Small and medium fabrication shops weld the same brackets, frames and seats day after day, and cannot find enough welders. They need a floor-mounted six-axis robot arm that carries a MIG torch along a seam, two shifts a day, among spatter, fume and grinding dust. It is a middle-priced machine: buyers compare its price with a welder's wages, but also expect clean seams.

The wire feeder rides on the arm. It is a bought unit, 310 × 180 × 194 mm, with four M6 threads on 160 × 96 mm. The existing control cabinet supplies six 230 V servo drives, 24 V for brakes and 12 V for position measurement over RS-485. No axis may drop when power fails, and a trapped person must be freed with the drives off.

The maker is a machine builder with turning, milling, gear cutting, grinding (but not of tooth flanks), sheet-metal, welding and assembly shops. Foundries, forges, moulders, heat treaters and electronics firms supply it.

| Need | Target or limit |
|---|---|
| Yearly volume | 1,000 |
| Load on the tool flange | 5 kg, centred up to 150 mm ahead of the face and 80 mm off its axis |
| Feeder and wire gear on the arm | 18 kg |
| Reach, first axis to wrist centre | 1,444 mm |
| Speed, each axis alone | 120°/s for axes 1 to 3, 280°/s for axes 4 to 6 |
| Turn about the foot | 300° in all |
| Torch tilt; torch turn | ±100°; ±270° |
| Lost motion at the wire, full reach, load reversing | 0.5 mm |
| Floor area of the foot, with sockets | 750 × 500 mm |
| Mass with welding gear | 300 kg, for a light shop crane |
| Tool flange | ISO 9409-1-40-4-M6 |

## Design

**What full stretch asks of the joints**

The worst pose has the arm stretched level. I set the shoulder 150 mm ahead of the waist axis, a 600 mm lower arm that leans 70° each way, and a wrist centre 720 mm ahead of the elbow and 120 mm above it. Reach is 150 + 600 sin 70° + √(720² + 120²) = 1,444 mm.

I allow 20 kg for the elbow with its drives, 9 kg for the forearm, 4 kg for the wrist and 13 kg for the lower arm. These are estimates. With 18 kg of wire gear and 5 kg of tool, 56 kg hangs at the elbow. The shoulder then holds 56 × 9.81 × 0.564 + 13 × 9.81 × 0.282 = 346 N m. The elbow holds about 112 N m before anything behind it helps. The moment about the waist is about 560 N m.

**Keeping the elbow motor off the elbow**

A motor at the elbow is the simple layout. The motor (5.8 kg) and its last gear (about 3.4 kg) would alone add some 50 N m at the shoulder, before any housing. Instead, two gearboxes face each other across the shoulder. The near one swings the lower arm. The far one turns a 230 mm crank, and a 600 mm rod makes a parallelogram with the elbow.

The price is a limited fold. At 70° the rod's lever shrinks to 230 cos 70° = 79 mm, so 400 N m puts 5.1 kN on the rod's 6004 bearings. That is about their static rating, so the controller holds this axis to 400 N m.

A pilot pin through the crank also carries the far side of the lower arm's hub, so both gearboxes support the arm.

**Springs against the lean**

Holding 346 N m would leave little of a 400 N m drive for acceleration. Two tension springs run from anchors 174 mm above the shoulder to the elbow axis. Wire of 7 mm, 54 mm outside, with 47 coils gives 5.0 N/mm. At 70° each is stretched about 159 mm and pulls on a 174 mm lever: 2 × 5.0 × 159 × 0.174 = 277 N m. The drive holds the other 70 N m or so. It holds most near 40° of lean, about 135 N m, where the springs are less stretched. A gas spring could do this too, but it has a seal to wear.

**One gear train for three axes**

A 1 kW motor gives 3.2 N m at 3,000 rpm. Two spur stages would need about 11.8 to 1 each; with a 17-tooth pinion at module 2, the last wheel would be 400 mm across. Three stages, 17/83, 17/75 and 17/110, give 139.4 to 1 with a 220 mm gear. Output is 3.2 × 139.4 × 0.9 = 401 N m at 129°/s.

Bought precision reducers would have less play, but three of them weigh heavily on a middle-priced robot. I use spur gears, but their play misses the brief's 0.5 mm, and that stays open below.

We cannot grind flanks, so wheels are hobbed to size and nitrided, without a quench to warp them. The two small pinion shafts of each train are carburised, then ground on their journals true to the teeth. Shaft centres are fixed and measured, and these two pinions are picked to suit; the motor shifts to set the first mesh. I estimate that the last mesh sees 940 MPa at 400 N m and 1,330 MPa at the shoulder's 800 N m peak, so that peak is for emergency stops only. Both figures leave out load factors; with these, flanks and tooth roots have still to be checked against the limits of nitrided and carburised steel before release.

At the waist the large gear stands still and the last pinion walks round it. With an estimated 60 kg m² at full stretch, 500 N m reaches 120°/s in 60 × 2.09 / 500 = 0.25 s, before the rotor's own inertia. A 90 × 210 × 25 crossed roller bearing carries the frame in one row.

**A slim wrist with its motors behind the elbow**

Two 1.3 kg motors at the wrist would add 18 N m at the elbow and sit beside the arc. All three 200 W motors go behind the elbow, where they help to balance the forearm. Belts of 15/75 drive the roll gear's pinion and two shafts, one inside the other, through the hollow forearm. Spur pairs of 24/36 and bevels of 16/80 follow at the wrist.

| Axis | Needed to hold | Rated |
|---|---|---|
| Roll | 12 N m | 0.64 × 50 × 0.85 = 27 N m |
| Bend | 49 × √(0.237² + 0.08²) = 12 N m | 0.64 × 37.5 × 0.85 = 20 N m |
| Turn | 49 × 0.08 = 4 N m | 10 N m, set by the mitre gears |

The tilt body turns in two bearings 93 mm apart, between bolted fork halves. A face seal on each side keeps grease in and dust out.

**Iron below, aluminium above**

Each kilogram at the elbow costs 5.5 N m at the shoulder. Lower arm, elbow housing, forearm and wrist are therefore A356 castings. The lower arm is a box 108 mm wide and 110 mm deep, with 6 mm side walls that thicken to 14 mm at the elbow prongs. Base, waist pan, frame and gearbox covers stay in cast iron; the crank is ductile iron.

At 1,000 a year, sand casting suits these hollow pieces. A welded frame would need three oil rooms made tight, then stress relief before boring. Castings need draft, core openings and feeding at heavy bosses. Bearing seats are milled or bored, and those of the gear trains are jig-ground. Plates and brackets are laser-cut.

**Joints that must not slip, and stops that may suffer**

Each shoulder link hangs on six M10 screws of class 12.9 on a 54 mm circle. At 45 kN each and friction of 0.15, bare faces hold 6 × 45 × 0.15 × 27 = 1,090 N m. That is thin above an 800 N m peak, so a diamond-coated shim goes between.

Polyurethane sleeves on pins stop lower arm and elbow about 2° past their travel. The waist stop is a plain pin that bends. Sleeves, rod bearings and waist pin are renewed after a full-speed crash.

**Wires through a turning waist**

One braided harness lies in an 800 mm loop in the base, where it takes the waist's ±170° by bending. It rises through a sleeve that ends above the oil, follows a rail inside the lower arm and enters the motor cover through a slit gland. Welding hoses stay outside, since users change them.

A board in the base reads six resolvers and counts turns on a battery. Every motor has a brake that closes without power. Six guarded buttons release one brake each. A power cut takes the cabinet's 24 V too, so a bought 24 V battery unit comes with the robot. It stands beside the cabinet, which keeps it charged, and feeds the buttons alone, so that the brakes still close. All six brakes draw 3 × 0.6 + 3 × 0.3 = 2.7 A, or 1.35 Ah in half an hour; the unit holds 3.4 Ah, to allow for age.

A released shoulder or elbow sinks under its load, so a label printed on the buttons' guard says to prop or sling the arm first. An even rim would leave 5 mm for it under the slots; the guard reaches lower there and gives it 27 mm.

**Building and reaching it again**

Base, hub and waist pan come first. Each gear train is meshed as a set and goes in together, because wheels and bearings overlap. The frame, the shoulder trains with their covers, the links and the motors follow. Forearm and wrist are built on a bench and join at the elbow on two stub shafts. The harness is threaded next, before lids and springs. Main motors come off from outside, and a hatch opens over the board.

**Against the brief**

- Flange load 5 kg and wire gear 18 kg: met on holding torque; endurance to be tested.
- Reach: met, 1,444 mm.
- Speed: met for each axis alone, with 129°/s on axes 1 to 3, 360°/s on roll and 480°/s on bend and turn at 3,000 rpm. All three wrist axes at 280°/s in the worst sense would ask 3,730 rpm of the turn motor, above its 3,000.
- Turn about the foot: met, 340°, if the outside welding lines are given the slack.
- Torch tilt and turn: ±115° and ±300° for the bare flange. Near full tilt the torch must be turned away from the forearm; clearance at ±100°, and the torch hose at ±270°, are to be tested.
- Lost motion: missed. Play of 0.03 mm in each of three meshes gives 0.40 mrad, or 0.58 mm at 1,444 mm, from one main axis. With the torch stretched forward the wire stands about 1,890 mm out, and this grows to 0.76 mm. The wrist adds roughly 0.5 mm. Programs should approach seams from one side. Closing the gap takes split gears, sprung against play, in the main trains and the wrist's spur pairs, with wider teeth for the load and deeper housings to hold them. Will the buyer pay for them, or accept 0.76 + 0.5, about 1.3 mm? The design is not released without that answer. If split gears are chosen, a trial must show that their springs outpull the reversing load, and that the play left in the bevels keeps the wire within 0.5 mm.
- Foot: met, 662 × 450 mm over the sockets, without plugs.
- Mass: about 236 kg estimated; castings may run heavier, so it is to be weighed.
- Tool flange: met. The Ø25 recess has the standard's full depth of 6 mm, in a flange 11 mm thick; at 4 mm, a spigot of full length would hold the tool 2 mm off the face.
- Feeder mount: met, the bracket has four 6.6 mm holes on 160 × 96 mm.
- Cabinet supplies: met in kind, with six 230 V motors, 24 V brakes and a 12 V board on RS-485. Their currents, up to 10 A for each main motor, 2.7 A for the brakes and 0.7 A for the board, must be compared with the cabinet's ratings.
- Power failure and release: brakes, buttons, battery unit and label provided; to be tested. A released shoulder or elbow still sinks under its load unless the arm is propped or slung first.
- Spatter, dust and two-shift life: to be tested. The oil baths have no breather, so seals see the pressure of warm-up. It must be calculated from the oil fill and held against the seals' rating; if it is too high, each bath needs a breather.
- Volume: processes suit 1,000 a year; whether the shops have the hours is not shown until machining and assembly times are added up.
- Price: not costed; castings, bought parts and labour have yet to be priced.

The model does not yet include the split gears: it still has unsplit ones in their present housings.

design.py (build123d, millimetres) builds the pieces and their assembly, and ends with product, the parts list, where each made piece names the folder of its shop programs. Its other words: bodies: what moves as one, the first standing still; joins: how the copies of a body hold; joints: a tree, each at 0 in the pose drawn; loops: pins that close a linkage; couples: gears, screws, belts and cables; springs: their two ends; cables: drawn only; order: each copy with the way it comes from, and how far; show: about six seconds of the product at work; stands: false if it is held, hung or bolted down; mounted: what a wall, door or bench holds; carries: the load of its use; yearly: how many are made in a year; spec: the ratings, loads, sizes and flows of such a product; turn: leaves its place by turning; drives: what moves each axis; tools: tool points with their payload; harnesses: wires and cables with their ends, holds and runs, cut to length; tolerances: datums, sizes and fits that matter, by piece. Part 1 of 5:

FILE: design.py
"""Six-axis arc welding robot: 5 kg payload, 1,444 mm reach, parallel rod to the elbow, two balancing springs."""
from collections import defaultdict, namedtuple
from contextlib import contextmanager
from functools import cache
from itertools import groupby
from math import acos, atan2, cos, degrees, hypot, pi, radians, sin, tan

from build123d import *


# ---------------------------------------------------------------- axes and pose
SHOULDER_AHEAD, SHOULDER_HEIGHT = 150, 475
LOWER_ARM, ELBOW_RISE, UPPER_ARM, WRIST = 600, 120, 720, 87
CRANK_LENGTH = 230
SWING, LIFT, DROP = 70, 70, 65  # travel of the lower arm to each side, and of the upper arm above and below level
LEAN, PITCH, ROLL, BEND = 26, -2, -10, 54

# ---------------------------------------------------------------- shop standards
DRAFT = 1.5
LEAD_IN = 0.5  # chamfer on seats, spigots and shaft ends
SPOT_FACE = 1.5  # into the cast skin, under a head
PRESS, SLIP = 0.04, 0.04  # on and off a shaft's diameter
RING_SLIP, RING_FLOAT = 0.005, 0.5  # a small bearing is pressed on one ring only: the play of the other, and the room behind one that floats
DOWEL_FIT = 0.02  # a dowel's two holes are reamed so much under and over
FRAME_DOWEL_ZONE, COVER_DOWEL_ZONE = 0.045, 0.03  # true position of the dowel holes in the frame, and in its covers and pan
SHIM, FRICTION_SHIM = 0.5, 0.2  # the first is picked at assembly, to preload a pair of bearings or to set a bevel gear in its mesh
DRILL_POINT, JIG_POINT = 140, 118
COARSE = {3: 0.5, 4: 0.7, 5: 0.8, 6: 1, 8: 1.25, 10: 1.5, 12: 1.75, 16: 2}
CLEAR = {3: 3.4, 4: 4.5, 5: 5.5, 6: 6.6, 8: 9, 10: 11, 16: 18}
CAP_HEAD = {3: (5.5, 2.5), 4: (7, 3), 5: (8.5, 4), 6: (10, 5), 8: (13, 6), 10: (16, 8)}  # ISO 4762 head and key
BORE_CLIP = {30: (31.4, 1.2, 3, 4.8), 32: (33.7, 1.2, 3.2, 5.4), 42: (44.5, 1.75, 4.1, 5.9)}  # DIN 472 groove, thickness, width and lug
COUNTERSUNK = 2.24  # ISO 10642 head, in diameters
THIN_SHEET, SHEET, PLATE = 1.9, 3.04, 4.76
WAYS = {"+X": (1, 0, 0), "-X": (-1, 0, 0), "+Y": (0, 1, 0), "-Y": (0, -1, 0), "+Z": (0, 0, 1), "-Z": (0, 0, -1)}
SIDES = {-1: "-Y", 1: "+Y"}
CENTRE = [(0, 0)]

# A machined feature: face, seat, pocket, drill, dimple, ream, tap, slot, ring (a track of some width) or groove (in a bore). It opens toward "way"
# at "level" on that axis; its spots are given on the other two axes, in the order x, y, z.
Cut = namedtuple("Cut", "kind way level spots d depth pitch width", defaults=(CENTRE, 0, 0, None, 0))
# A turned shape along z: where it starts, then (diameter, end) for each step outside and inside; nose is the diameter and slope of a cone at its start.
Turned = namedtuple("Turned", "start outside inside nose", defaults=((), None))
# Off each tooth: in a mesh whose pinion is picked to suit the measured centres, in one across the wrist's joint, and in a shimmed pair of bevel gears
MATCHED_PLAY, FIXED_PLAY, BEVEL_PLAY = 0.015, 0.025, 0.01
# No machine here grinds flanks, so the gears are hobbed to size and nitrided, with no quench to warp them. Only the two small, solid pinion shafts of the
# main trains are carburised, and their journals are then ground true to their teeth
Teeth = namedtuple("Teeth", "module count start end play", defaults=(MATCHED_PLAY,))


def polar(r, angle, about=(0, 0)):
    return about[0] + r * cos(radians(angle)), about[1] + r * sin(radians(angle))


def bolt_circle(d, count, first=0, about=(0, 0)):
    return [polar(d / 2, first + 360 * k / count, about) for k in range(count)]


def paired(*spots):
    return [(u, side * v) for u, v in spots for side in ((-1, 1) if v else (1,))]


def swung(spots, angle, about=(0, 0)):
    return [(*polar(v, angle + 90, polar(u, angle, about)), *rest) for u, v, *rest in spots]


def ring_grip(d):
    """What a k5 or m5 journal or a P7 seat of this size grips its bearing by."""
    return max(0.01, round(0.003 * d ** 0.5, 3))


def journal_of(bearing):
    return round(bearing[0] + ring_grip(bearing[0]), 3)


def seat_of(bearing):
    return round(bearing[1] - ring_grip(bearing[1]), 3)


def sliding_journal(bearing):
    """An h5 journal."""
    return bearing[0] - RING_SLIP


def sliding_seat(bearing):
    """An H6 seat."""
    return bearing[1] + RING_SLIP


def clip_groove(way, level, bearing, spots=CENTRE):
    d, thick, *_ = BORE_CLIP[bearing[1]]
    return Cut("groove", way, level, spots, d, round(thick + 0.1, 2))


def zero_mark(way, level, spot):
    """One of two dimples that stand in line when their axis is at zero."""
    return Cut("dimple", way, level, [spot], 3, 1.5)


def centres(a, b):
    return a.module * (a.count + b.count) / 2


def tip(teeth):
    return teeth.module * (teeth.count + 2)


# ---------------------------------------------------------------- gear train of axes 1 to 3, along z from the cover's seam
OUTPUT_TEETH, SECOND_PINION = Teeth(2, 110, -15, 9), Teeth(2, 17, -16, 10)
SECOND_TEETH, FIRST_PINION = Teeth(1.25, 75, -33, -17), Teeth(1.25, 17, -34, -15)
FIRST_TEETH, MOTOR_PINION = Teeth(0.8, 83, -15, -1), Teeth(0.8, 17, -56, -32)
SECOND_AT = centres(OUTPUT_TEETH, SECOND_PINION)
FIRST_AT = SECOND_AT + centres(SECOND_TEETH, FIRST_PINION)
MOTOR_AT = FIRST_AT + centres(FIRST_TEETH, MOTOR_PINION)
SHAFT_SPOTS, MOTOR_SPOT = [(SECOND_AT, 0), (FIRST_AT, 0)], [(MOTOR_AT, 0)]
TRAIN_BEARING, OUTPUT_BEARING, OUTPUT_SEAL = (15, 35, 11.75), (80, 110, 20), (75, 100, 10)  # bore, outside, width
TRAIN_LOW, TRAIN_HIGH, CONE_RELIEF = -47, 23, (28, 1.5)  # backs of the bearing cups, and the room behind a cone
JOURNAL_LOW, JOURNAL_HIGH = TRAIN_LOW + TRAIN_BEARING[2], TRAIN_HIGH - TRAIN_BEARING[2]
TRAIN_JOURNAL, TRAIN_SEAT = journal_of(TRAIN_BEARING), sliding_seat(TRAIN_BEARING)
SECOND_SEAT, FIRST_SEAT = 25, 18
KEY, KEY_LENGTH, KEY_SUNK, KEY_ROOM = 5, 12, 3, 2.3  # DIN 6885 A 5 x 5 x 12
SECOND_SHAFT = Turned(TRAIN_LOW, [(TRAIN_JOURNAL, JOURNAL_LOW), (20, SECOND_TEETH.start), (SECOND_SEAT + PRESS, SECOND_TEETH.end), (28.5, SECOND_PINION.start),
                                  (tip(SECOND_PINION), SECOND_PINION.end), (20, JOURNAL_HIGH), (TRAIN_JOURNAL, TRAIN_HIGH)])
FIRST_SHAFT = Turned(TRAIN_LOW, [(TRAIN_JOURNAL, JOURNAL_LOW), (18, FIRST_PINION.start), (tip(FIRST_PINION), FIRST_PINION.end),
                                 (FIRST_SEAT + PRESS, JOURNAL_HIGH), (TRAIN_JOURNAL, TRAIN_HIGH)])
SECOND_WHEEL = Turned(SECOND_TEETH.start, [(tip(SECOND_TEETH), SECOND_TEETH.end)], [(SECOND_SEAT, SECOND_TEETH.end)])
FIRST_WHEEL = Turned(FIRST_TEETH.start, [(tip(FIRST_TEETH), FIRST_TEETH.end)], [(FIRST_SEAT, FIRST_TEETH.end)])


def key_seat(d, start, end):
    middle, half = (start + end) / 2, (KEY_LENGTH - KEY) / 2
    return Cut("slot", "+X", d / 2, [(0, middle - half), (0, middle + half)], KEY, KEY_SUNK)


SECOND_KEY = key_seat(SECOND_SEAT, SECOND_TEETH.start, SECOND_TEETH.end)
FIRST_KEY = key_seat(FIRST_SEAT, FIRST_TEETH.start + 1, FIRST_TEETH.end)
GEAR_FOOT, GEAR_WEB, GEAR_BORE, GEAR_BOLTS = -17, -5, 90, bolt_circle(112, 12)
GEAR_SPIGOT = GEAR_BORE - RING_SLIP  # h5 in H6: it centres the gear
OUTPUT_GEAR = Turned(GEAR_FOOT, [(132, OUTPUT_TEETH.start), (tip(OUTPUT_TEETH), OUTPUT_TEETH.end)], [(GEAR_BORE, GEAR_WEB), (194, OUTPUT_TEETH.end)])
GEAR_HOLES = Cut("drill", "+Z", GEAR_WEB, GEAR_BOLTS, CLEAR[8], 13)
OUTPUT_END, OUTPUT_LOW, OUTPUT_HIGH, OUTPUT_BOLTS = -66, -50, 44, bolt_circle(54, 6)
PILOT_PIN, PILOT_LENGTH, PILOT_THREAD, PILOT_GRIP = 25, 70, (16, 24), 20  # ISO 8735: its thread draws it out through the shaft, once the cap is off
SEAL_NOSE = (70, 25)  # DIN 3760 lead-in; the seal's track passes through the bearing without touching it
OUTPUT_SHAFT = Turned(OUTPUT_END, [(OUTPUT_SEAL[0], OUTPUT_LOW - 1), (journal_of(OUTPUT_BEARING), OUTPUT_LOW + OUTPUT_BEARING[2]), (88, -27), (130, GEAR_FOOT),
                                   (GEAR_SPIGOT, GEAR_WEB), (88, OUTPUT_HIGH - OUTPUT_BEARING[2]), (journal_of(OUTPUT_BEARING), OUTPUT_HIGH)],
                      [(PILOT_PIN - DOWEL_FIT, OUTPUT_END + PILOT_GRIP), (28, OUTPUT_HIGH)], SEAL_NOSE)
OUTPUT_SINKS = Cut("pocket", "+Z", OUTPUT_HIGH, OUTPUT_BOLTS, 18, 7)
OUTPUT_CUTS = [OUTPUT_SINKS, Cut("drill", "+Z", OUTPUT_HIGH - OUTPUT_SINKS.depth, OUTPUT_BOLTS, CLEAR[10], 49), Cut("tap", "+Z", GEAR_FOOT, GEAR_BOLTS, 8, 13),
               Cut("drill", "-Z", OUTPUT_END, OUTPUT_BOLTS, CLEAR[10], 56)]

# ---------------------------------------------------------------- main motors: Ø95 pilot, four M8 on Ø115
MOTOR_SIDE, MOTOR_PILOT, MOTOR_PCD, MOTOR_FLANGE, MOTOR_BELL, MOTOR_LENGTH = 100, 95, 115, 12, 126, 168
MOTOR_BOLTS = bolt_circle(MOTOR_PCD, 4, 45, *MOTOR_SPOT)
MOTOR_SOCKET, RESOLVER_SOCKET = (82, -11), (72, 16)
MOTOR_SPIGOT, MOTOR_RECESS, PINION_HOLE = 3, 3.5, 22
MOTOR_SHIFT = 0.5  # each way in its recess, to set the first mesh
MOTOR_RING, MOTOR_GLAND = (27, 2.5), 1.9  # O-ring, and the height that it is squeezed to


def motor_cuts(level, spots, bolts):
    return [Cut("face", "+Z", level), Cut("seat", "+Z", level, spots, MOTOR_PILOT + 2 * MOTOR_SHIFT, MOTOR_RECESS), Cut("tap", "+Z", level, bolts, 8, 15),
            Cut("pocket", "+Z", level - MOTOR_RECESS, spots, MOTOR_RING[0] + 2 * MOTOR_RING[1], MOTOR_SPIGOT + MOTOR_GLAND - MOTOR_RECESS)]


# ---------------------------------------------------------------- gearbox covers and caps
SEAM, FORK_GAP, TRAIN_SLOPE = 152, 88, -42
CASE_OUTLINE = [(0, 0, 146), (MOTOR_AT, 0, 97)]
COVER_BOLTS = paired((-128, 0), (-91, 91), (0, 128), (72, 116), (158, 98), (236, 81), (296, 40))
COVER_DOWELS = [(116, 108), (198, -90)]
COVER_HEIGHT, COVER_ROOM, COVER_SEAT, MOTOR_PAD, HUB_TOP, HUB_RADIUS = 21, 11, 14, 32, 50, 70
CAP_BOLTS, OIL_PLUGS = bolt_circle(132, 3, 60), paired((-37, 92))
COVER_SINKS = Cut("pocket", "+Z", COVER_HEIGHT + 2, COVER_BOLTS, 22, COVER_HEIGHT + 2 - COVER_SEAT)
COVER_HOLES = Cut("drill", "+Z", COVER_HEIGHT, COVER_BOLTS, CLEAR[8], COVER_HEIGHT + 4)
OIL_PORTS = Cut("tap", "+Z", MOTOR_PAD, OIL_PLUGS, 12, 25, 1.5)
DRAINS = paired(polar(80, 90 + TRAIN_SLOPE, *MOTOR_SPOT))  # on either side of the robot, one of them is the lowest place of the bath
DRAIN_SINKS = COVER_SINKS._replace(spots=DRAINS, d=19)
DRAIN_PORTS = Cut("tap", "+Z", COVER_SEAT, DRAINS, 12, COVER_SEAT + 3, 1.5)
COVER_CUTS = [Cut("face", "-Z", 0), Cut("seat", "-Z", COVER_ROOM, SHAFT_SPOTS, TRAIN_SEAT, TRAIN_HIGH + SHIM - COVER_ROOM),
              Cut("seat", "-Z", COVER_ROOM, CENTRE, seat_of(OUTPUT_BEARING), OUTPUT_HIGH - COVER_ROOM + 1), Cut("ream", "-Z", 0, COVER_DOWELS, 8 + DOWEL_FIT, 11),
              Cut("face", "+Z", HUB_TOP), *motor_cuts(MOTOR_PAD, MOTOR_SPOT, MOTOR_BOLTS), Cut("tap", "+Z", HUB_TOP, CAP_BOLTS, 6, 14)]
CAP_SEAT = Cut("seat", "+Z", HUB_TOP, CENTRE, seat_of(OUTPUT_BEARING), HUB_TOP - OUTPUT_HIGH)
COVER_PINION_HOLE = Cut("drill", "+Z", MOTOR_PAD - MOTOR_RECESS, MOTOR_SPOT, PINION_HOLE, 19)
CAP_TOP = HUB_TOP + 7
CAP_RING, CAP_GROOVE = (106, 2), (106.8, HUB_TOP - 4.15, HUB_TOP - 1.5)  # O-ring
BEARING_CAP = Turned(OUTPUT_HIGH + SHIM, [(OUTPUT_BEARING[1] - 0.1, HUB_TOP), (146, CAP_TOP)], [(100, HUB_TOP - 1), (0, CAP_TOP)])
CAP_SINKS, CAP_FIELD = Cut("pocket", "+Z", CAP_TOP, CAP_BOLTS, 11, 3), Cut("pocket", "+Z", CAP_TOP, CENTRE, 118, 2)  # the field lies inside a raised rim
CAP_CUTS = [CAP_SINKS, CAP_FIELD, Cut("drill", "+Z", CAP_TOP - 3, CAP_BOLTS, CLEAR[6], 5)]

BASE_RADIUS, BASE_REAR, BASE_HALF, BASE_SOLE, BASE_TOP, BASE_BOSS, BASE_WALL, FOOT_TOP = 208, 376, 140, 8, 112, 126, 8, 36
FLOOR_BOLTS = paired((-232, 0), (190, 200))
WAIST_SWING = -12  # the waist train lies a little to the near side
STOP_RADIUS, STOP_TOP, STOP_SEAT = 180, 152, 18  # in a crash the pin takes the blow by bending, and is then renewed
STOP_PIN = Turned(BASE_TOP - 22, [(STOP_SEAT + PRESS, BASE_TOP - 1), (20, STOP_TOP)])
PANEL_BOLTS = [(y, z) for y in (-108, 108) for z in (28, 84)]
BASE_POSTS, BASE_TIES, BASE_EARTH, BASE_POST_FOOT, TIE_MOUNT = [(150, 0), (90, -90)], (90, -30), (172, -104), 80, 8
TOOLING_HOLES = bolt_circle(112, 4, 15 + WAIST_SWING)  # they hold the casting while its feet are milled
HATCH_FRONT, HATCH_REAR, HATCH_HALF, HATCH_RIM, HATCH_SEAT = 180, 362, 102, 18, 116  # over the board, its plugs and the battery
HATCH_BOLTS = [(x, side * (HATCH_HALF - HATCH_RIM / 2)) for side, front in ((-1, 294), (1, 200)) for x in (front, HATCH_REAR - 14)]  # clear of the waist gearbox
GASKET, GASKET_GAP = 1.5, 1.25  # as cut and as squeezed
SOLE_BOLTS = paired((-206, 32), (20, 211), (165, 160), (366, 118))
FLOOR_HOLES = Cut("drill", "+Z", FOOT_TOP, FLOOR_BOLTS, CLEAR[16], FOOT_TOP + 4)
FLOOR_SEATS = Cut("pocket", "+Z", FOOT_TOP, FLOOR_BOLTS, 36, SPOT_FACE)  # for an ISO 7089 M16 washer and a 24 socket
GUIDE_SEATS = Cut("seat", "-Z", 0, FLOOR_BOLTS[1:], 25, 12)  # two guide sleeves in the foundation locate the robot
BASE_CUTS = [Cut("face", "-Z", 0), GUIDE_SEATS, Cut("tap", "-Z", BASE_POST_FOOT, BASE_POSTS, 6, 12),
             Cut("face", "+Z", BASE_BOSS), Cut("seat", "+Z", BASE_BOSS, CENTRE, GEAR_BORE, 7), Cut("tap", "+Z", BASE_BOSS, swung(GEAR_BOLTS, WAIST_SWING), 8, 22),
             Cut("drill", "+Z", BASE_BOSS, TOOLING_HOLES, CLEAR[6], 31),
             Cut("pocket", "+Z", BASE_TOP, [(-STOP_RADIUS, 0)], 22, 1), Cut("seat", "+Z", BASE_TOP - 1, [(-STOP_RADIUS, 0)], STOP_SEAT, 22),
             Cut("face", "+Z", HATCH_SEAT), Cut("tap", "+Z", HATCH_SEAT, HATCH_BOLTS, 5, 9)]
BASE_HOLES = [Cut("tap", "+X", BASE_REAR, PANEL_BOLTS, 6, 12), Cut("tap", "-Z", BASE_SOLE, SOLE_BOLTS, 4, 10), Cut("tap", "-Z", BASE_POST_FOOT, [BASE_EARTH], 4, 11),
              zero_mark("+Z", BASE_TOP, polar(-146, WAIST_SWING))]

# ---------------------------------------------------------------- connector plate, floor plate and measuring board
PANEL_HALF, PANEL_TOP, PANEL_OPENING, SHEET_BEND, BARREL_HOLE = 118, 96, 96, 4, 16.2
POWER_AT, SIGNAL_AT, EARTH_AT = (-44, 62), (14, 62), (-70, 24)
RELEASE_SPOTS = [(y, z) for z in (77, 47) for y in (34, 58, 82)[::1 if z > 62 else -1]]
POWER_BOLTS = [(POWER_AT[0] + y, POWER_AT[1] + z) for y in (-41.5, 41.5) for z in (-16, 16)]  # size 10 B housing
BOARD_AT, BOARD_SIZE, BOARD_THICK, BOARD_LIFT, BOARD_HOLE = (250, 0), (96, 160), 1.6, 8, 3.2
BOARD_BOLTS = [(x, y) for x in (-43, 43) for y in (-75, 0, 75)]
BATTERY_AT = (320, 40)
BATTERY_BOLTS = [(BATTERY_AT[0], BATTERY_AT[1] + y) for y in (-34, 34)]
EARTH_WASHER, EARTH_RING = (4.3, 8, 0.5), 0.8  # the washer's teeth cut through the paint
# A guard stands before the brake buttons: only a finger, put through one of its two slots, reaches one
GUARD_LIFT, GUARD_SLOT, GUARD_RIM = 10, 20, 15
GUARD_FOOT = 10  # under the slots there is room for a printed label: prop or sling the arm before a brake is released
GUARD_BOLTS = [((a[0] + b[0]) / 2, SIGNAL_AT[1]) for a, b in zip(RELEASE_SPOTS[:2], RELEASE_SPOTS[1:])]
GUARD_TAPS = Cut("tap", "+Z", SHEET, GUARD_BOLTS, 4, 5)
PANEL_TAP = Cut("tap", "+Z", SHEET, [EARTH_AT], 4, 5)
FLOOR_PLATE_TAPS = Cut("tap", "+Z", THIN_SHEET, swung(BOARD_BOLTS, 0, BOARD_AT) + BATTERY_BOLTS, 3, 4)

# ---------------------------------------------------------------- waist
WAIST_BEARING, WAIST_SEAL, SLEEVE_SEAL = (GEAR_BORE, 210, 25), (130, 160, 12), (75, 95, 10)
PAN_FOOT, PAN_LOBE, PAN_TOP, WAIST_ROOF, DECK = 130, 156, 175, 221, 236
RING_FOOT, RING_BOLTS, RING_SINK = PAN_TOP - WAIST_BEARING[2], bolt_circle(187, 12, 15), 8.6
RING_BOSS = 4  # under the pan: it keeps each of these threads blind, below the oil
WAIST_MIDDLE = PAN_TOP - GEAR_FOOT + OUTPUT_TEETH.start + OUTPUT_TEETH.end  # the train lies upside down about this height
WAIST_PAD = WAIST_MIDDLE - MOTOR_PINION.start
TOP_BEARING, TOP_RELIEF = (15, 42, 13), (34, 0.5)  # the waist shafts end above the oil, in sealed bearings with their own grease
TOP_SEAT, TOP_FLOOR = sliding_seat(TOP_BEARING), WAIST_MIDDLE - JOURNAL_LOW + TOP_BEARING[2]
WAIST_OUTLINE = [(0, 0, 143), (MOTOR_AT, 0, 76)]
FRONT_BOLTS = [polar(-129, angle) for angle in (6, 18, 30)]  # their heads stand beside the way of crank and tie rod
PAN_BOLTS, PAN_DOWELS = FRONT_BOLTS + paired((142, 82), (200, 66), (288, 0)), paired((100, 95))
HUB_HIGH = PAN_TOP + GEAR_WEB - GEAR_FOOT
WAIST_HUB = Turned(BASE_BOSS - 6, [(GEAR_BORE - SLIP, BASE_BOSS), (WAIST_SEAL[0], RING_FOOT), (GEAR_SPIGOT, HUB_HIGH)], [(70, HUB_HIGH - 20), (75, HUB_HIGH)])
HUB_HOLES = Cut("drill", "-Z", BASE_BOSS, GEAR_BOLTS, CLEAR[8], RING_FOOT - BASE_BOSS + 1)
SLEEVE_FOOT, SLEEVE_NOSE = DECK - HUB_HIGH + 20, (72, 20)  # down from the deck; the nose opens the seal's lip as the frame is lowered
CABLE_SLEEVE = Turned(3, [(75 + PRESS, SLEEVE_FOOT)], [(70, SLEEVE_FOOT)], SLEEVE_NOSE)
# A lid on the deck closes the sleeve: it parts through its slit grommet, and goes round the finished harness.
# The guide under it turns with the frame, so that the harness bends in the base and is not wrung in the sleeve
LID_RADIUS, LID_BOLTS, GUIDE_BOLTS, GROMMET_AT, GROMMET = 48, paired(polar(56, 60), polar(56, 120)), paired((-17, 5)), (-1, -13), (21, 30, 37, 2.2)  # bore, hole, rim and its height
GUIDE_BACK, GUIDE_TAB, GUIDE_TOE, GUIDE_FOOT, GUIDE_WIDTH, GUIDE_HORN, GUIDE_TURN = -31, -11, 62, 11, 20, 34, -145
GUIDE_TAPS = Cut("tap", "+Z", DECK, GUIDE_BOLTS, 4, 5)
PAN_DRAIN_SINK = Cut("pocket", "-Z", PAN_LOBE, MOTOR_SPOT, DRAIN_SINKS.d, SPOT_FACE)
PAN_MARK = zero_mark("-X", -137, (0, PAN_FOOT + 10))
RIM_TAP, RIM_TURN = Cut("tap", "-X", -143, [(0, PAN_TOP - 10)], 4, 10), 40  # for the cam of a position switch; a screw keeps it clean
PAN_CUTS = [Cut("face", "+Z", PAN_TOP), Cut("seat", "+Z", PAN_TOP, CENTRE, WAIST_BEARING[1], WAIST_BEARING[2]), Cut("seat", "+Z", RING_FOOT, CENTRE, WAIST_SEAL[1], 15),
            Cut("seat", "+Z", PAN_TOP, SHAFT_SPOTS, TRAIN_SEAT, PAN_TOP - WAIST_MIDDLE + TRAIN_HIGH + SHIM), Cut("tap", "+Z", RING_FOOT, RING_BOLTS, 8, 16),
            Cut("tap", "+Z", PAN_TOP, MOTOR_SPOT, 12, 23, 1.5),  # oil drain
            Cut("tap", "+Z", PAN_TOP, PAN_BOLTS, 10, 23), Cut("ream", "+Z", PAN_TOP, PAN_DOWELS, 8 - DOWEL_FIT, 10)]

# ---------------------------------------------------------------- frame
SHOULDER_SPOT = (-SHOULDER_AHEAD, SHOULDER_HEIGHT)
ANCHOR_RISE, SPRING_HALF, ROLLER_ROOM, TAB_IN, TAB_OUT = 174, 118, 16, 130, 146
ANCHOR_SPOT = (-SHOULDER_AHEAD, SHOULDER_HEIGHT + ANCHOR_RISE)
LUG_BOLTS = [(-18, 0), (18, 0)]
LUG_WIDTH, LUG_FOOT, LUG_KNEE, LUG_LEG, LUG_SPLAY, LUG_EYE, PLATE_BEND = 60, -13, 14, 56, 28, 30, 6
CASE_FLOOR, OUTPUT_BOSS, TRAIN_BOSS = -54, -31, -35
RIM_BOSS, CASE_COVE = 9.5, 34  # radii of the bosses for the cover's screws and dowels, and of the corner between floor and wall that feeds them
CLAMP_LUG, CLAMP_LUG_HOLES = (MOTOR_AT + 70, MOTOR_AT + 114, 10, 44, 10), [(MOTOR_AT + 105, v) for v in (20, 34)]  # for the fixture, behind each gearbox
DECK_POSTS, DECK_EARTH, WAIST_FILLER = [(62, 0)], (48, -52), [(80, 45)]
DECK_TAPS = [Cut("tap", "+Z", DECK, DECK_POSTS, 6, 10), Cut("tap", "+Z", DECK, WAIST_FILLER, 12, 18, 1.5), Cut("tap", "+Z", DECK, [*LID_BOLTS, DECK_EARTH], 4, 10)]
# One damper in each cheek stops the lower arm or the crank just past both ends of its travel
DAMPER_REACH, DAMPER_ANGLES, DAMPER_SEAT, DAMPER_BOSS, DAMPER_SLEEVE = 92, {-1: -10, 1: -116}, 28, 115, (24, 50, 29)
OVERRUN, NOSE_TIP, NOSE_LEAD = 2, 10, 23  # degrees past the range; a stop nose's radius, and its angle to the damper that it touches
CRANK_STROKE, LEVER_STROKE, ROD_ROOM = 7, 2, 3  # degrees that crank and lever squeeze their dampers by in a crash, and what the tie rod then has left
DAMPERS = {side: polar(DAMPER_REACH, angle, SHOULDER_SPOT) for side, angle in DAMPER_ANGLES.items()}
DAMPER_PIN = Turned(FORK_GAP - 30, [(25, FORK_GAP), (DAMPER_SEAT + PRESS, DAMPER_BOSS), (32, DAMPER_BOSS + 3)])
CRANK_LOW = [polar(CRANK_LENGTH, angle, SHOULDER_SPOT) for angle in (-LIFT - OVERRUN - CRANK_STROKE, -LIFT - OVERRUN, 6 - LIFT)]  # the deck dips under the rod's eye


def on_cheek(spots):
    return swung(spots, TRAIN_SLOPE, SHOULDER_SPOT)


def on_waist(spots):
    return swung(spots, WAIST_SWING)


def cheek_cuts(side):
    way = SIDES[side]
    return [Cut("face", way, side * SEAM),
            Cut("seat", way, side * (SEAM + OUTPUT_BOSS), [SHOULDER_SPOT], seat_of(OUTPUT_BEARING), OUTPUT_BOSS - OUTPUT_LOW),
            Cut("seat", way, side * (SEAM + OUTPUT_LOW), [SHOULDER_SPOT], OUTPUT_SEAL[1], SEAM + OUTPUT_LOW - FORK_GAP + 1),
            Cut("seat", way, side * (SEAM + TRAIN_BOSS), on_cheek(SHAFT_SPOTS), TRAIN_SEAT, TRAIN_BOSS - TRAIN_LOW),
            Cut("tap", way, side * SEAM, on_cheek(COVER_BOLTS), 8, 19), Cut("ream", way, side * SEAM, on_cheek([(u, -side * v) for u, v in COVER_DOWELS]), 8 - DOWEL_FIT, 10),
            Cut("tap", way, side * TAB_OUT, swung(LUG_BOLTS, 0, ANCHOR_SPOT), 8, 19), Cut("tap", way, side * TAB_OUT, [ANCHOR_SPOT], 10, 24),
            Cut("drill", way, side * TAB_OUT, on_cheek(CLAMP_LUG_HOLES), CLEAR[6], TAB_OUT - TAB_IN + 1),
            Cut("pocket", way, side * (SEAM + TRAIN_LOW), on_cheek(SHAFT_SPOTS), *CONE_RELIEF),
            Cut("seat", way, side * DAMPER_BOSS, [DAMPERS[side]], DAMPER_SEAT, DAMPER_BOSS - FORK_GAP + 1)]


PAN_HOLES = Cut("drill", "+Z", DECK, on_waist(PAN_BOLTS), CLEAR[10], DECK - PAN_TOP + 4)
FRAME_CUTS = [Cut("face", "-Z", PAN_TOP), Cut("seat", "-Z", WAIST_ROOF, on_waist(SHAFT_SPOTS), TOP_SEAT, TOP_FLOOR - WAIST_ROOF),
              Cut("seat", "-Z", WAIST_ROOF, CENTRE, SLEEVE_SEAL[1], SLEEVE_SEAL[2]),
              Cut("ream", "-Z", PAN_TOP, on_waist(PAN_DOWELS), 8 + DOWEL_FIT, 11), Cut("pocket", "-Z", TOP_FLOOR, on_waist(SHAFT_SPOTS), *TOP_RELIEF),
              *cheek_cuts(-1), *cheek_cuts(1), *motor_cuts(WAIST_PAD, on_waist(MOTOR_SPOT), on_waist(MOTOR_BOLTS)),
              Cut("pocket", "+Z", WAIST_PAD - MOTOR_RECESS, on_waist(MOTOR_SPOT), PINION_HOLE, 19)]

# ---------------------------------------------------------------- lower arm, from the shoulder axis, z along it
ARM_HALF, ARM_FRONT, ARM_REAR, ARM_WALL, ARM_LIP, ARM_HEAD = 54, -68, 42, 6, 505, 38
ARM_HUB = (-22, 0, 88)
ARM_FACE = SEAM + OUTPUT_END - FRICTION_SHIM
ARM_POSTS, ARM_POST_LENGTH = [(-36, 135), (-24, 305), (-8, 420)], 30
RAIL_HALF, RAIL_GRIP = 10, (-38, 90)  # the rail joins the posts; it slides in by the hub with the harness tied on, and is held by its lower end
# The far side of the hub runs on the crank's pilot pin, so that both gearboxes carry the arm
HUB_BEARING, HUB_FLOOR, HUB_BOSS = (PILOT_PIN, 37, 17), 37, 32
HUB_BEARING_PLAY = 0.03  # F6 under the needles; the pin's m6 takes up all but 0.01
PRONG_ROOT, PRONG_IN, MOUTH_CORNER = 468, 40, 12  # the side walls thicken from here into the prongs
BRIDGE_RADIUS, BRIDGE_BACK, CABLE_WAY = 34, -14, 19  # a bridge ties the prongs; the harness lies in a way behind it
ARM_PAD, ARM_PAD_SPOT = -116, (27, 8)
PAD_FACE = Cut("pocket", "-X", ARM_PAD - 3, [ARM_PAD_SPOT], 86, 3)  # plumb when axis 2 is at zero
ZERO_PIN = (-30, -30)  # from the elbow: a 6 mm pin passes ear and arm when axis 3 is at zero
# Two dampers on the far side meet the crank or the lever just past the elbow's travel, before the parallelogram closes
ARM_DAMPERS, ARM_DAMPER_PIN = [(9, 158), (-4, 441)], (25, 60)
STUB_SEAT, STUB_FLOOR = 25, 38
ARM_PILOT = Cut("seat", "-Y", -ARM_FACE, CENTRE, PILOT_PIN - DOWEL_FIT, 47)  # right through the near wall
ARM_CUTS = [Cut("face", "-Y", -ARM_FACE), Cut("tap", "-Y", -ARM_FACE, OUTPUT_BOLTS, 10, 30),
            Cut("seat", "+Y", ARM_HALF + 1, CENTRE, seat_of(HUB_BEARING), ARM_HALF + 1 - HUB_FLOOR), Cut("pocket", "+Y", HUB_FLOOR, CENTRE, 31, HUB_FLOOR - HUB_BOSS + 1),
            Cut("drill", "-Y", -ARM_HALF, ARM_POSTS, CLEAR[6], ARM_WALL + 1), Cut("tap", "-X", ARM_PAD, [ARM_PAD_SPOT], 6, 18),
            Cut("seat", "+Y", ARM_HALF, ARM_DAMPERS, ARM_DAMPER_PIN[0] - PRESS, ARM_DAMPER_PIN[1] / 2), Cut("ream", "-Y", -ARM_HALF, swung([ZERO_PIN], 0, (0, LOWER_ARM)), 6, 8),
            *[Cut("seat", way, side * ARM_HALF, [(0, LOWER_ARM)], STUB_SEAT, ARM_HALF - STUB_FLOOR) for side, way in SIDES.items()],
            *[Cut("tap", way, side * STUB_FLOOR, [(0, LOWER_ARM)], 16, 25) for side, way in SIDES.items()]]

# ---------------------------------------------------------------- crank, tie rod and elbow pivots
LEVER_IN, EAR_OUT, EAR_BOSS, PIN_SEAT = 58, 84, 94, 18
ROD_BEARING, ROD_MIDDLE, ROD_HALF, ROD_EYE, ROD_SHANK = (20, 42, 12), 43, 10, 27, 13
# With the elbow folded on to its damper, the rod's eye lies in a dent of the lower arm, and its shank beside a flat on the hub
ROD_SIDE, EYE_FOLDED = ROD_MIDDLE - ROD_HALF - ROD_ROOM, polar(CRANK_LENGTH, -LIFT - OVERRUN - LEVER_STROKE, (0, LOWER_ARM))
HUB_FLAT = EYE_FOLDED[0] - ROD_SHANK - ROD_ROOM
ROD_SHOULDER = 50
ROD_FACE = ROD_SHOULDER - ROD_BEARING[2]
CLIP_GROOVE = (19, ROD_FACE - 1.3, ROD_FACE)  # DIN 471 20 x 1.2
PIN_NUT, NUT_FACE, NUT_ROOM = (17, 28, 5), 80, 34  # a nut draws each pin's collar tight against its lever
PIN_RELIEF, PIN_END = (15.4, NUT_FACE - 3, NUT_FACE - 1), NUT_FACE + PIN_NUT[2] + 0.5
ROD_PIN = Turned(ROD_FACE - 4, [(journal_of(ROD_BEARING), ROD_SHOULDER), (26, LEVER_IN), (PIN_SEAT + PRESS, PIN_RELIEF[1]), (PIN_RELIEF[0], PIN_RELIEF[2]), (PIN_NUT[0], PIN_END)])


def pin_seat(way, level):
    return [Cut("pocket", way, level, [(CRANK_LENGTH, 0)], NUT_ROOM, level - NUT_FACE), Cut("ream", way, NUT_FACE, [(CRANK_LENGTH, 0)], PIN_SEAT, NUT_FACE - LEVER_IN + 1)]


CRANK_CUTS = [Cut("face", "+Z", ARM_FACE), Cut("tap", "+Z", ARM_FACE, OUTPUT_BOLTS, 10, 34), Cut("ream", "+Z", ARM_FACE, CENTRE, PILOT_PIN - DOWEL_FIT, ARM_FACE - LEVER_IN + 1),
              *pin_seat("+Z", ARM_FACE)]
ROD_HOLES = Cut("drill", "+Z", ROD_HALF, [(45, 0), (LOWER_ARM - 45, 0)], CLEAR[6], 2 * ROD_HALF + 1)  # for the fixture
ROD_EYES = [(0, 0), (LOWER_ARM, 0)]
ROD_GROOVES = clip_groove("+Z", ROD_MIDDLE - ROD_FACE + 1.85, ROD_BEARING, ROD_EYES)
ROD_CUTS = [Cut("seat", "+Z", ROD_HALF, ROD_EYES, seat_of(ROD_BEARING), ROD_SHOULDER - ROD_MIDDLE + ROD_HALF), Cut("pocket", "+Z", ROD_MIDDLE - ROD_SHOULDER, ROD_EYES, 36, 3.5), ROD_GROOVES]
ELBOW_BEARING, EAR_SHOULDER, ELBOW_NUT = (STUB_SEAT, 47, 15), 66, (24, 36, 7)
ELBOW_SEAL, EAR_SEAL = (STUB_SEAT, 40, 7), (20, 30, 5)
STUB_END = SPRING_HALF - ROLLER_ROOM / 2
STUB_SHAFT = Turned(CABLE_WAY, [(16, STUB_FLOOR), (STUB_SEAT - SLIP / 2, EAR_SHOULDER), (journal_of(ELBOW_BEARING), 78), (ELBOW_NUT[0], 90), (EAR_SEAL[0], STUB_END)])
STUB_RELIEFS = [(13, STUB_FLOOR - 4, STUB_FLOOR), (21.6, 78, 81)]
STUB_TAP = Cut("tap", "+Z", STUB_END, CENTRE, 10, 19)
STUB_FLATS = [Cut("slot", way, level, [(-9, STUB_END - 5), (9, STUB_END - 5)], 7, 1.5) for way, level in (("+X", 10), ("-X", -10))]
EAR_SEAL_BACK = EAR_BOSS + 2
EAR_CAP = Turned(EAR_BOSS - 5, [(round(seat_of(ELBOW_BEARING) + PRESS, 2), EAR_BOSS), (56, EAR_BOSS + 4)], [(EAR_SEAL[1], EAR_SEAL_BACK), (22, EAR_BOSS + 4)])

# ---------------------------------------------------------------- balancing springs
SPRING_WIRE, SPRING_OUTSIDE, SPRING_COILS, SPRING_FREE = 7, 54, 47, 430
ROLLER_BUSH = (12.05, 14, ROLLER_ROOM - 0.4)
HOOK_ROLLER = Turned(-ROLLER_BUSH[2] / 2, [(24, ROLLER_BUSH[2] / 2)], [(ROLLER_BUSH[1] - PRESS, ROLLER_BUSH[2] / 2)])
HOOK_GROOVE = (17, -4, 4)
HOOK_REACH = (HOOK_GROOVE[0] + SPRING_WIRE) / 2
SPRING_SPAN = polar(LOWER_ARM, LEAN, (-ANCHOR_RISE, 0))  # up and back, from the anchor to the elbow
SPRING_LENGTH = hypot(*SPRING_SPAN) + 2 * HOOK_REACH

# ---------------------------------------------------------------- elbow housing and axis 4, x rearward from the elbow axis
NOSE, CASE_FRONT, GEAR_FLOOR, CASE_REAR = -158, 44, 53, 90
ROLL_BEARING, ROLL_SEAL, ROLL_NUT, ROLL_SEAT = (60, 85, 17), (70, 90, 10), (55, 75, 11), 58
ROLL_TEETH, ROLL_PINION = Teeth(0.8, 170, 57, 69), Teeth(0.8, 17, 56, 70)
PINION_RISE = centres(ROLL_TEETH, ROLL_PINION)
PINION_BEARING = (10, 26, 8)
PINION_SPOT = [(0, PINION_RISE)]
GEAR_CASE = [(0, 0, 88), (0, PINION_RISE, 40)]
CASE_BOLTS = [polar(79.5, angle) for angle in (-42, -7, 50, 148, 187, 222)]
CASE_DOWELS = [polar(79.5, angle) for angle in (26, 204)]
ROLL_FRONT = NOSE + 12
TUBE_FLANGE, TUBE_BOLTS = NOSE - 11, bolt_circle(94, 6)
TUBULAR_SHAFT = Turned(TUBE_FLANGE - 4, [(70 - SLIP, TUBE_FLANGE), (112, NOSE - 1), (ROLL_SEAL[0], ROLL_FRONT), (journal_of(ROLL_BEARING), GEAR_FLOOR - 1),
                                         (ROLL_SEAT + PRESS, ROLL_TEETH.end - 1), (ROLL_NUT[0], 84)], [(46, 84)])
TUBULAR_RELIEF = (52, ROLL_TEETH.end - 1, ROLL_TEETH.end + 3)
# The nut clamps the pressed-on gear, both cones and this spacer tight against the shaft's shoulder; the spacer's length is picked to preload the bearings
ROLL_SPACER = Turned(ROLL_FRONT + ROLL_BEARING[2], [(67, GEAR_FLOOR - ROLL_BEARING[2])], [(ROLL_BEARING[0] + 0.3, GEAR_FLOOR - ROLL_BEARING[2])])
ROLL_KEY = key_seat(ROLL_SEAT, GEAR_FLOOR, ROLL_TEETH.end - 2)  # it only clocks the gear
TUBE_HOLES = Cut("drill", "+Z", NOSE - 1, TUBE_BOLTS, CLEAR[6], 11)
ROLL_GEAR = Turned(GEAR_FLOOR, [(68, ROLL_TEETH.start), (tip(ROLL_TEETH), ROLL_TEETH.end)], [(ROLL_SEAT, ROLL_TEETH.end)])
BELT_PLANES, PULLEY_FACE, PULLEY_HUB = (111, 124), 11, 7
ROLL_PINION_SHAFT = Turned(GEAR_FLOOR - PINION_BEARING[2], [(journal_of(PINION_BEARING), GEAR_FLOOR), (11.5, ROLL_PINION.start), (tip(ROLL_PINION), ROLL_PINION.end),
                                                            (11.5, CASE_REAR), (journal_of(PINION_BEARING), CASE_REAR + PINION_BEARING[2]), (10, BELT_PLANES[0] + PULLEY_FACE)])
LEVER_SPOTS = [(-62, 36), (70, 4), (170, 0)]  # holes for the fixture
LEVER_HOLES = [Cut("drill", way, side * EAR_OUT, LEVER_SPOTS, CLEAR[6], EAR_OUT - LEVER_IN + 1) for side, way in SIDES.items()]
SIDE_BOLTS = [(-92, 72), (-66, 72)]
CLIP_TAPS = [Cut("tap", "-Y", level, [(x, 132)], 5, 8) for x, level in ((-70, -73), (38, -88))]  # in bosses, for the user's hose clips
EAR_RECESS, EAR_RECESS_FLOOR = [(-110, 93, 8), (-92, 74, 8), (-4, 74, 8), (4, 93, 8)], 72  # under the near side rib


def on_roll_axis(spots):
    return swung(spots, 0, (0, ELBOW_RISE))


ELBOW_CUTS = [Cut("face", "+X", CASE_REAR), Cut("seat", "+X", GEAR_FLOOR, on_roll_axis(CENTRE), seat_of(ROLL_BEARING), ROLL_BEARING[2]),
              Cut("seat", "+X", GEAR_FLOOR, on_roll_axis(PINION_SPOT), sliding_seat(PINION_BEARING), PINION_BEARING[2]),
              Cut("pocket", "+X", GEAR_FLOOR - PINION_BEARING[2], on_roll_axis(PINION_SPOT), 21, 1),
              Cut("tap", "+X", CASE_REAR, on_roll_axis(CASE_BOLTS), 6, 17), Cut("ream", "+X", CASE_REAR, on_roll_axis(CASE_DOWELS), 5 - DOWEL_FIT, 8),
              Cut("face", "-X", NOSE), Cut("seat", "-X", NOSE, on_roll_axis(CENTRE), ROLL_SEAL[1], 11),
              Cut("seat", "-X", NOSE + 11, on_roll_axis(CENTRE), seat_of(ROLL_BEARING), ROLL_BEARING[2] + 1),
              *[cut for side, way in SIDES.items() for cut in (Cut("face", way, side * EAR_BOSS),
                                                               Cut("seat", way, side * EAR_BOSS, CENTRE, seat_of(ELBOW_BEARING), EAR_BOSS - EAR_SHOULDER),
                                                               Cut("seat", way, side * EAR_SHOULDER, CENTRE, ELBOW_SEAL[1], EAR_SHOULDER - LEVER_IN + 1))],
              *pin_seat("+Y", EAR_OUT), Cut("tap", "+Y", EAR_OUT, SIDE_BOLTS, 6, 12),
              Cut("ream", "-Y", -EAR_OUT, [ZERO_PIN], 6, EAR_OUT - LEVER_IN + 1)]
NOSE_MARK = zero_mark("+Z", ELBOW_RISE + 69, (NOSE + 8, 0))

# ---------------------------------------------------------------- belt drives of the wrist, across and above axis 4
BELT_PITCH, BELT_WIDTH, SMALL_PULLEY, LARGE_PULLEY, BELT_CENTRES = 3, 9, 15, 75, 58.9  # HTD 3M, 267 long
BELT_LAND, BELT_BACK = 0.38, 0.8  # inside and outside the pitch line
BELT_FLOOR, BELT_RIM, MOTOR_PLATE, COVER_END, COVER_WALL = 102, 137, 7.94, 296, 4
MOTOR_FACE = BELT_RIM + MOTOR_PLATE
BELT_DRIVES = [((0, PINION_RISE), -30, BELT_PLANES[0]), ((0, 0), 210, BELT_PLANES[0]), ((0, 0), -30, BELT_PLANES[1])]  # axes 4, 5, 6
WRIST_MOTORS = [polar(BELT_CENTRES, angle, about) for about, angle, plane in BELT_DRIVES]
SMALL_SIDE, SMALL_PILOT, SMALL_PCD, SMALL_FLANGE, SMALL_LENGTH = 60, 50, 70, 6, 98
SMALL_BOLTS, SMALL_WASHER, SMALL_SOCKETS = bolt_circle(SMALL_PCD, 4, 45), (4.3, 9, 1.6), paired((0, 11))  # one socket for the power, one for the resolver
SMALL_SHIFT = 1  # each way on its screws, to tighten its belt
PLATE_BOLTS = [(-82, 8), (82, 8), (50, 86), (6, -62)]
PLATE_HOLES = Cut("drill", "+Z", MOTOR_PLATE, PLATE_BOLTS, CLEAR[5], 10)
WINDOW = 16  # through these each belt is led on to its pulley and gauged
BELT_WINDOWS = [Cut("drill", "-X", -92, [(-32, 122)], WINDOW, 8), Cut("drill", "+X", 92, [(-32, 122), (56, 122)], WINDOW, 8)]
HOUSE_OUTLINE = [(-62, -43, 30), (62, -43, 30), (62, 58, 30), (0, PINION_RISE, 45), (-62, 22, 30)]
HOUSE_BOLTS = [(-91, -66), (91, -66), (52, 107), (-66, 78)]
LEDGE_HALF, LEDGE_RISE, LEG_FEET, LEG_TOPS = 98, 24, (116, 280), (78, 256)
SHAFT_BEARING = (15, 32, 9)
CASE_SINKS = Cut("pocket", "+Z", BELT_FLOOR, CASE_BOLTS, 11, 6)
HOSE_BOLTS = [(-60, 36), (-20, 36)]
COVER_POST, POST_LENGTH, PLATE_EARTH = (-14, -52), 60, (-30, 40)


def ledge_cuts(at):
    return [cut for way, side in (("-X", -1), ("+X", 1)) for cut in (Cut("slot", way, side * (LEDGE_HALF + 8), [(LEDGE_RISE - 20, at), (LEDGE_RISE + 24, at - 6)], 34, 8),
                                                                     Cut("tap", way, side * LEDGE_HALF, [(LEDGE_RISE, at)], 6, 16))]

BELT_HOUSING_CUTS = [Cut("face", "+Z", BELT_RIM), CASE_SINKS, Cut("drill", "+Z", BELT_RIM, HOUSE_BOLTS, 5, 30), Cut("tap", "+Z", BELT_RIM, HOUSE_BOLTS, 6, 16),
                     Cut("face", "-Z", CASE_REAR), Cut("seat", "-Z", CASE_REAR, CENTRE, sliding_seat(SHAFT_BEARING), SHAFT_BEARING[2] + RING_FLOAT),
                     Cut("seat", "-Z", CASE_REAR, PINION_SPOT, sliding_seat(PINION_BEARING), PINION_BEARING[2] + RING_FLOAT), Cut("tap", "+Z", BELT_RIM, PLATE_BOLTS, 5, 14),
                     Cut("pocket", "-Z", CASE_REAR + SHAFT_BEARING[2] + RING_FLOAT, CENTRE, 26, 4), Cut("pocket", "-Z", CASE_REAR + PINION_BEARING[2] + RING_FLOAT, PINION_SPOT, 21, 5),
                     Cut("drill", "-Z", CASE_REAR, CASE_BOLTS, CLEAR[6], 7), Cut("ream", "-Z", CASE_REAR, CASE_DOWELS, 5 + DOWEL_FIT, 13)]
PLATE_TAPS = [Cut("tap", "+Z", MOTOR_PLATE, [spot for motor in WRIST_MOTORS for spot in swung(SMALL_BOLTS, 0, motor)] + [PLATE_EARTH], 4, 10),
              Cut("tap", "+Z", MOTOR_PLATE, [COVER_POST], 6, 10)]
COVER_LUG = 16
COVER_LUG_SINKS = Cut("pocket", "+Z", MOTOR_FACE + COVER_LUG, HOUSE_BOLTS, 14, SPOT_FACE)
# The harness comes in from below, on a slope, through a rubber gland that is slit to open. The cover's notch slides into its groove, and presses it on to the motor plate
ENTRY_AT, ENTRY_HALF, ENTRY_SLOPE, ENTRY_LAP, ENTRY_LIP, ENTRY_SPOUT = 31, 18, 45, 4, 2, (14, 19, 26)  # the last: bore, outside, length
ENTRY = Pos(0, HOUSE_OUTLINE[0][1] - HOUSE_OUTLINE[0][2] + COVER_WALL / 2, MOTOR_FACE) * Rot(-1, 0, 0) * Pos(0, 0, ENTRY_AT)  # in the middle of the drafted wall
MOTOR_COVER_CUTS = [Cut("face", "-Z", MOTOR_FACE), Cut("drill", "-Z", MOTOR_FACE, HOUSE_BOLTS, CLEAR[6], COVER_LUG + 1), Cut("tap", "+Z", COVER_END, HOSE_BOLTS, 6, 14)]

# ---------------------------------------------------------------- arm tube and wrist, x rearward from the wrist centre
FORK_HALF, FORK_RADIUS, FORK_EDGE, FORK_REAR, FORK_SLOT = 54, 52, 24, 66, 19.5
TUBE_ROOT = UPPER_ARM + TUBE_FLANGE
TUBE_ROWS = [(FORK_REAR, FORK_HALF, FORK_RADIUS, FORK_EDGE), (150, FORK_HALF - 1, FORK_RADIUS - 1, 38), (TUBE_ROOT, 56, 56, 44)]  # x, half width, half height, corner
TUBE_WALL, MOUTH_FLOOR, MOUTH_BEARING, BULKHEAD = 5, 93, 97, 150
TUBE_PAD = (100, 140, -FORK_RADIUS - 4)  # under the tube, for the calibration gauge: from, to and its face
WRIST_BOLTS = [(y, z) for y in (-35, 35) for z in (-35, 35)]
WRIST_SEAT, WRIST_DOWELS = 80, [(18, 38), (-18, -38)]
GREASE_AT, GREASE_FLOOR = 134, FORK_HALF - 11
LAY_TEETH, SHAFT_TEETH = Teeth(1, 36, 3, 11, FIXED_PLAY), Teeth(1, 24, 0, 8, FIXED_PLAY)
LAY_OFFSET = centres(LAY_TEETH, SHAFT_TEETH)
LAY_SPOTS, LAY_ROOM = [(side * LAY_OFFSET, 0) for side in SIDES], 40
# The tail of each bevel pinion runs in an open bearing in the mouth's floor; the grease comes in behind it, and passes through it to the gears
TAIL_BEARING, TAIL_RELIEF = (8, 19, 6), (16, 2)
TAIL_END = MOUTH_FLOOR + TAIL_BEARING[2]
TAIL_FLOOR = TAIL_END + TAIL_RELIEF[1]
MOUTH_GROOVE = clip_groove("-X", MOUTH_BEARING - 1.3, SHAFT_BEARING)
ARM_TUBE_HOLES = [Cut("drill", "-X", TAIL_FLOOR, [(side * (GREASE_FLOOR - 9), 0) for side in SIDES], 5, GREASE_AT - TAIL_FLOOR + 3),  # from the nipples to the gears
                  zero_mark("+Z", TUBE_ROWS[-1][2], (TUBE_ROOT - 8, 0))]
ARM_TUBE_CUTS = [Cut("face", "+X", TUBE_ROOT), Cut("seat", "+X", TUBE_ROOT, CENTRE, 70, 5), Cut("tap", "+X", TUBE_ROOT, TUBE_BOLTS, 6, 15),
                 Cut("face", "-X", FORK_REAR), Cut("pocket", "-X", FORK_REAR, LAY_SPOTS, LAY_ROOM, MOUTH_FLOOR - FORK_REAR), Cut("ream", "-X", FORK_REAR, WRIST_DOWELS, 5 - DOWEL_FIT, 8),
                 Cut("seat", "-X", MOUTH_FLOOR, CENTRE, sliding_seat(SHAFT_BEARING), MOUTH_BEARING + SHAFT_BEARING[2] - MOUTH_FLOOR), MOUTH_GROOVE,
                 Cut("seat", "-X", MOUTH_FLOOR, LAY_SPOTS, seat_of(TAIL_BEARING), TAIL_BEARING[2]), Cut("pocket", "-X", TAIL_END, LAY_SPOTS, *TAIL_RELIEF),
                 Cut("drill", "-X", FORK_REAR, WRIST_BOLTS, CLEAR[6], WRIST_SEAT - FORK_REAR + 1),
                 *[Cut("slot", way, side * FORK_HALF, [(109, 0), (136, 0)], 18, FORK_HALF - GREASE_FLOOR) for side, way in SIDES.items()],
                 *[Cut("tap", way, side * GREASE_FLOOR, [(GREASE_AT, 0)], 6, 8) for side, way in SIDES.items()],
                 *[Cut("slot", way, side * FORK_HALF, [(82, 0), (109, 0)], 18, 1.5) for side, way in SIDES.items()],
                 *[Cut("slot", way, side * FORK_HALF, [(WRIST_SEAT + 15, z), (WRIST_SEAT + 15, 1.5 * z)], 14, 25)  # a key swings here on the wrist screws
                   for side, way in SIDES.items() for _, z in WRIST_BOLTS[2:]]]
OUTER_TUBE, OUTER_SHAFT, OUTER_BORE, INNER_SHAFT, SHAFT_BUSH = 15.875, 15, 11.675, 9.525, (9.58, 11.9, 12)
INNER_START, OUTER_START, CROSS_PIN, PIN_AT = 59, 79, 3, 13
OUTER_END, INNER_END = UPPER_ARM + BELT_PLANES[0] + PULLEY_FACE, UPPER_ARM + BELT_PLANES[1] + PULLEY_FACE + PULLEY_HUB
OUTER_SHOULDERS = (MOUTH_BEARING + SHAFT_BEARING[2], UPPER_ARM + CASE_REAR)
OUTER_JOURNALS = (MOUTH_BEARING, OUTER_SHOULDERS[1] + SHAFT_BEARING[2])
OUTER_PINION = Turned(0, [(tip(SHAFT_TEETH), SHAFT_TEETH.end), (20, 18)], [(OUTER_SHAFT - PRESS, 18)])
INNER_PINION = Turned(0, [(tip(SHAFT_TEETH), SHAFT_TEETH.end), (18, 18)], [(9.56, 18)])
OUTER_SHAFT_CUTS = [Cut("ream", "-Z", OUTER_START, CENTRE, SHAFT_BUSH[1], SHAFT_BUSH[2]), Cut("ream", "+Z", OUTER_END, CENTRE, SHAFT_BUSH[1], SHAFT_BUSH[2])]
LAY_LENGTH, LAY_PIN, LAY_BEARING = 24, 16, (10, 26, 12)
LAY_WHEEL = Turned(0, [(14, LAY_TEETH.start), (tip(LAY_TEETH), LAY_TEETH.end), (18, LAY_LENGTH - 3), (14, LAY_LENGTH)], [(10, LAY_LENGTH)])
CROWN, BEVEL_PINION, MITRE = (1, 80, 16, 10), (1, 16, 80, 10), (2, 18, 18, 8)  # module, teeth, mate's teeth, face
CROWN_FACE, CROWN_BACK, FORK_FLOOR, CROWN_BOLTS = 37, 42, 43, bolt_circle(38, 4, 45)
TILT_BEARING, IDLER_BEARING, PILOT_BEARING, FLANGE_BEARING = (15, 28, 7), (30, 42, 7), (10, 19, 5), (17, 30, 7)
MITRE_BORE, MITRE_FLATS, MITRE_FRONT, MITRE_SEAT, MITRE_ROOM = 15, 12, 14, 23, 28  # each gear is driven by two flats, and stands a shim off its seat
MITRE_WASHER, WRIST_SHIM = (6.4, 17, 3), (15.1, 20, SHIM)
IDLER_HUB, PILOT_SEAT = MITRE_SEAT + IDLER_BEARING[2], 21
PILOT_END = PILOT_SEAT + PILOT_BEARING[2]
DRUM_RADIUS, DRUM_HALF, DRUM_HUB, NOSE_END, SLOT_STOCK = 49, 19, 28, -74, 2
SEAL_TRACK, SEAL_GROOVE, SEAL_HEIGHT, SEAL_FREE = 88, 3.969, 2.25, 2.7  # a face seal in each side of the drum runs on the fork
FORK_BOLT, FORK_DOWELS, FORK_PLUG, FORK_BOSS = (57, 24), paired((58, 42)), 36, FORK_HALF + 2
KEEPERS, KEEPER_WASHER = paired(polar(16.2, 130, (LAY_OFFSET, 0))), (3.2, 9, 0.8)  # their washers hold the lay bearing in
FORK_SINK = Cut("pocket", "+Y", FORK_HALF, [(FORK_BOLT[0], -FORK_BOLT[1])], 10, 24)
FORK_CUTS = [Cut("face", "-Y", 0), Cut("pocket", "-Y", 0, CENTRE, 2 * DRUM_RADIUS + 5, FORK_SLOT), Cut("pocket", "-Y", FORK_SLOT, CENTRE, 83, FORK_FLOOR - FORK_SLOT),
             Cut("seat", "-Y", FORK_FLOOR, CENTRE, sliding_seat(TILT_BEARING), TILT_BEARING[2]), Cut("tap", "-Y", 0, [FORK_BOLT], 5, 13),
             *[Cut("ream", "-Y", 0, [spot], 5 + side * DOWEL_FIT, 8) for side, spot in zip(SIDES, FORK_DOWELS)],
             Cut("pocket", "+Y", FORK_BOSS, CENTRE, FORK_PLUG, 1.5), Cut("pocket", "+Y", FORK_BOSS - 1.5, CENTRE, 24, 6), FORK_SINK,
             Cut("drill", "-Y", 0, FORK_SINK.spots, CLEAR[5], FORK_HALF - FORK_SINK.depth + 1),
             Cut("face", "+X", FORK_REAR), Cut("seat", "+X", FORK_REAR, LAY_SPOTS[1:], sliding_seat(LAY_BEARING), LAY_BEARING[2]),
             Cut("pocket", "+X", FORK_REAR - LAY_BEARING[2], LAY_SPOTS[1:], 18.5, 18), Cut("pocket", "+X", FORK_REAR, CENTRE, 28, 9), Cut("tap", "+X", FORK_REAR, KEEPERS, 3, 9),
             Cut("tap", "+X", FORK_REAR, WRIST_BOLTS[2:], 6, 14), Cut("ream", "+X", FORK_REAR, WRIST_DOWELS[:1], 5 + DOWEL_FIT, 8),
             Cut("drill", "+X", FORK_REAR, [polar(17, 70, LAY_SPOTS[1])], 4, 30)]  # grease passes on to the crown wheel
FORK_MARKS = [zero_mark(way, side * FORK_RADIUS, (0, FORK_SLOT + 6)) for side, way in ((-1, "-Z"), (1, "+Z"))]
DRUM_MARK = zero_mark("+Z", DRUM_RADIUS, (0, DRUM_HALF - 8))
DRUM_SINK = Cut("pocket", "+X", DRUM_RADIUS, CENTRE, 18, 4)  # under this plug a key reaches the flange's screw, and the mitre gears are greased
FLANGE_INNER, FLANGE_OUTER = MITRE_SEAT + FLANGE_BEARING[2], -NOSE_END - FLANGE_BEARING[2]  # its bearings stand back to back on two circlips
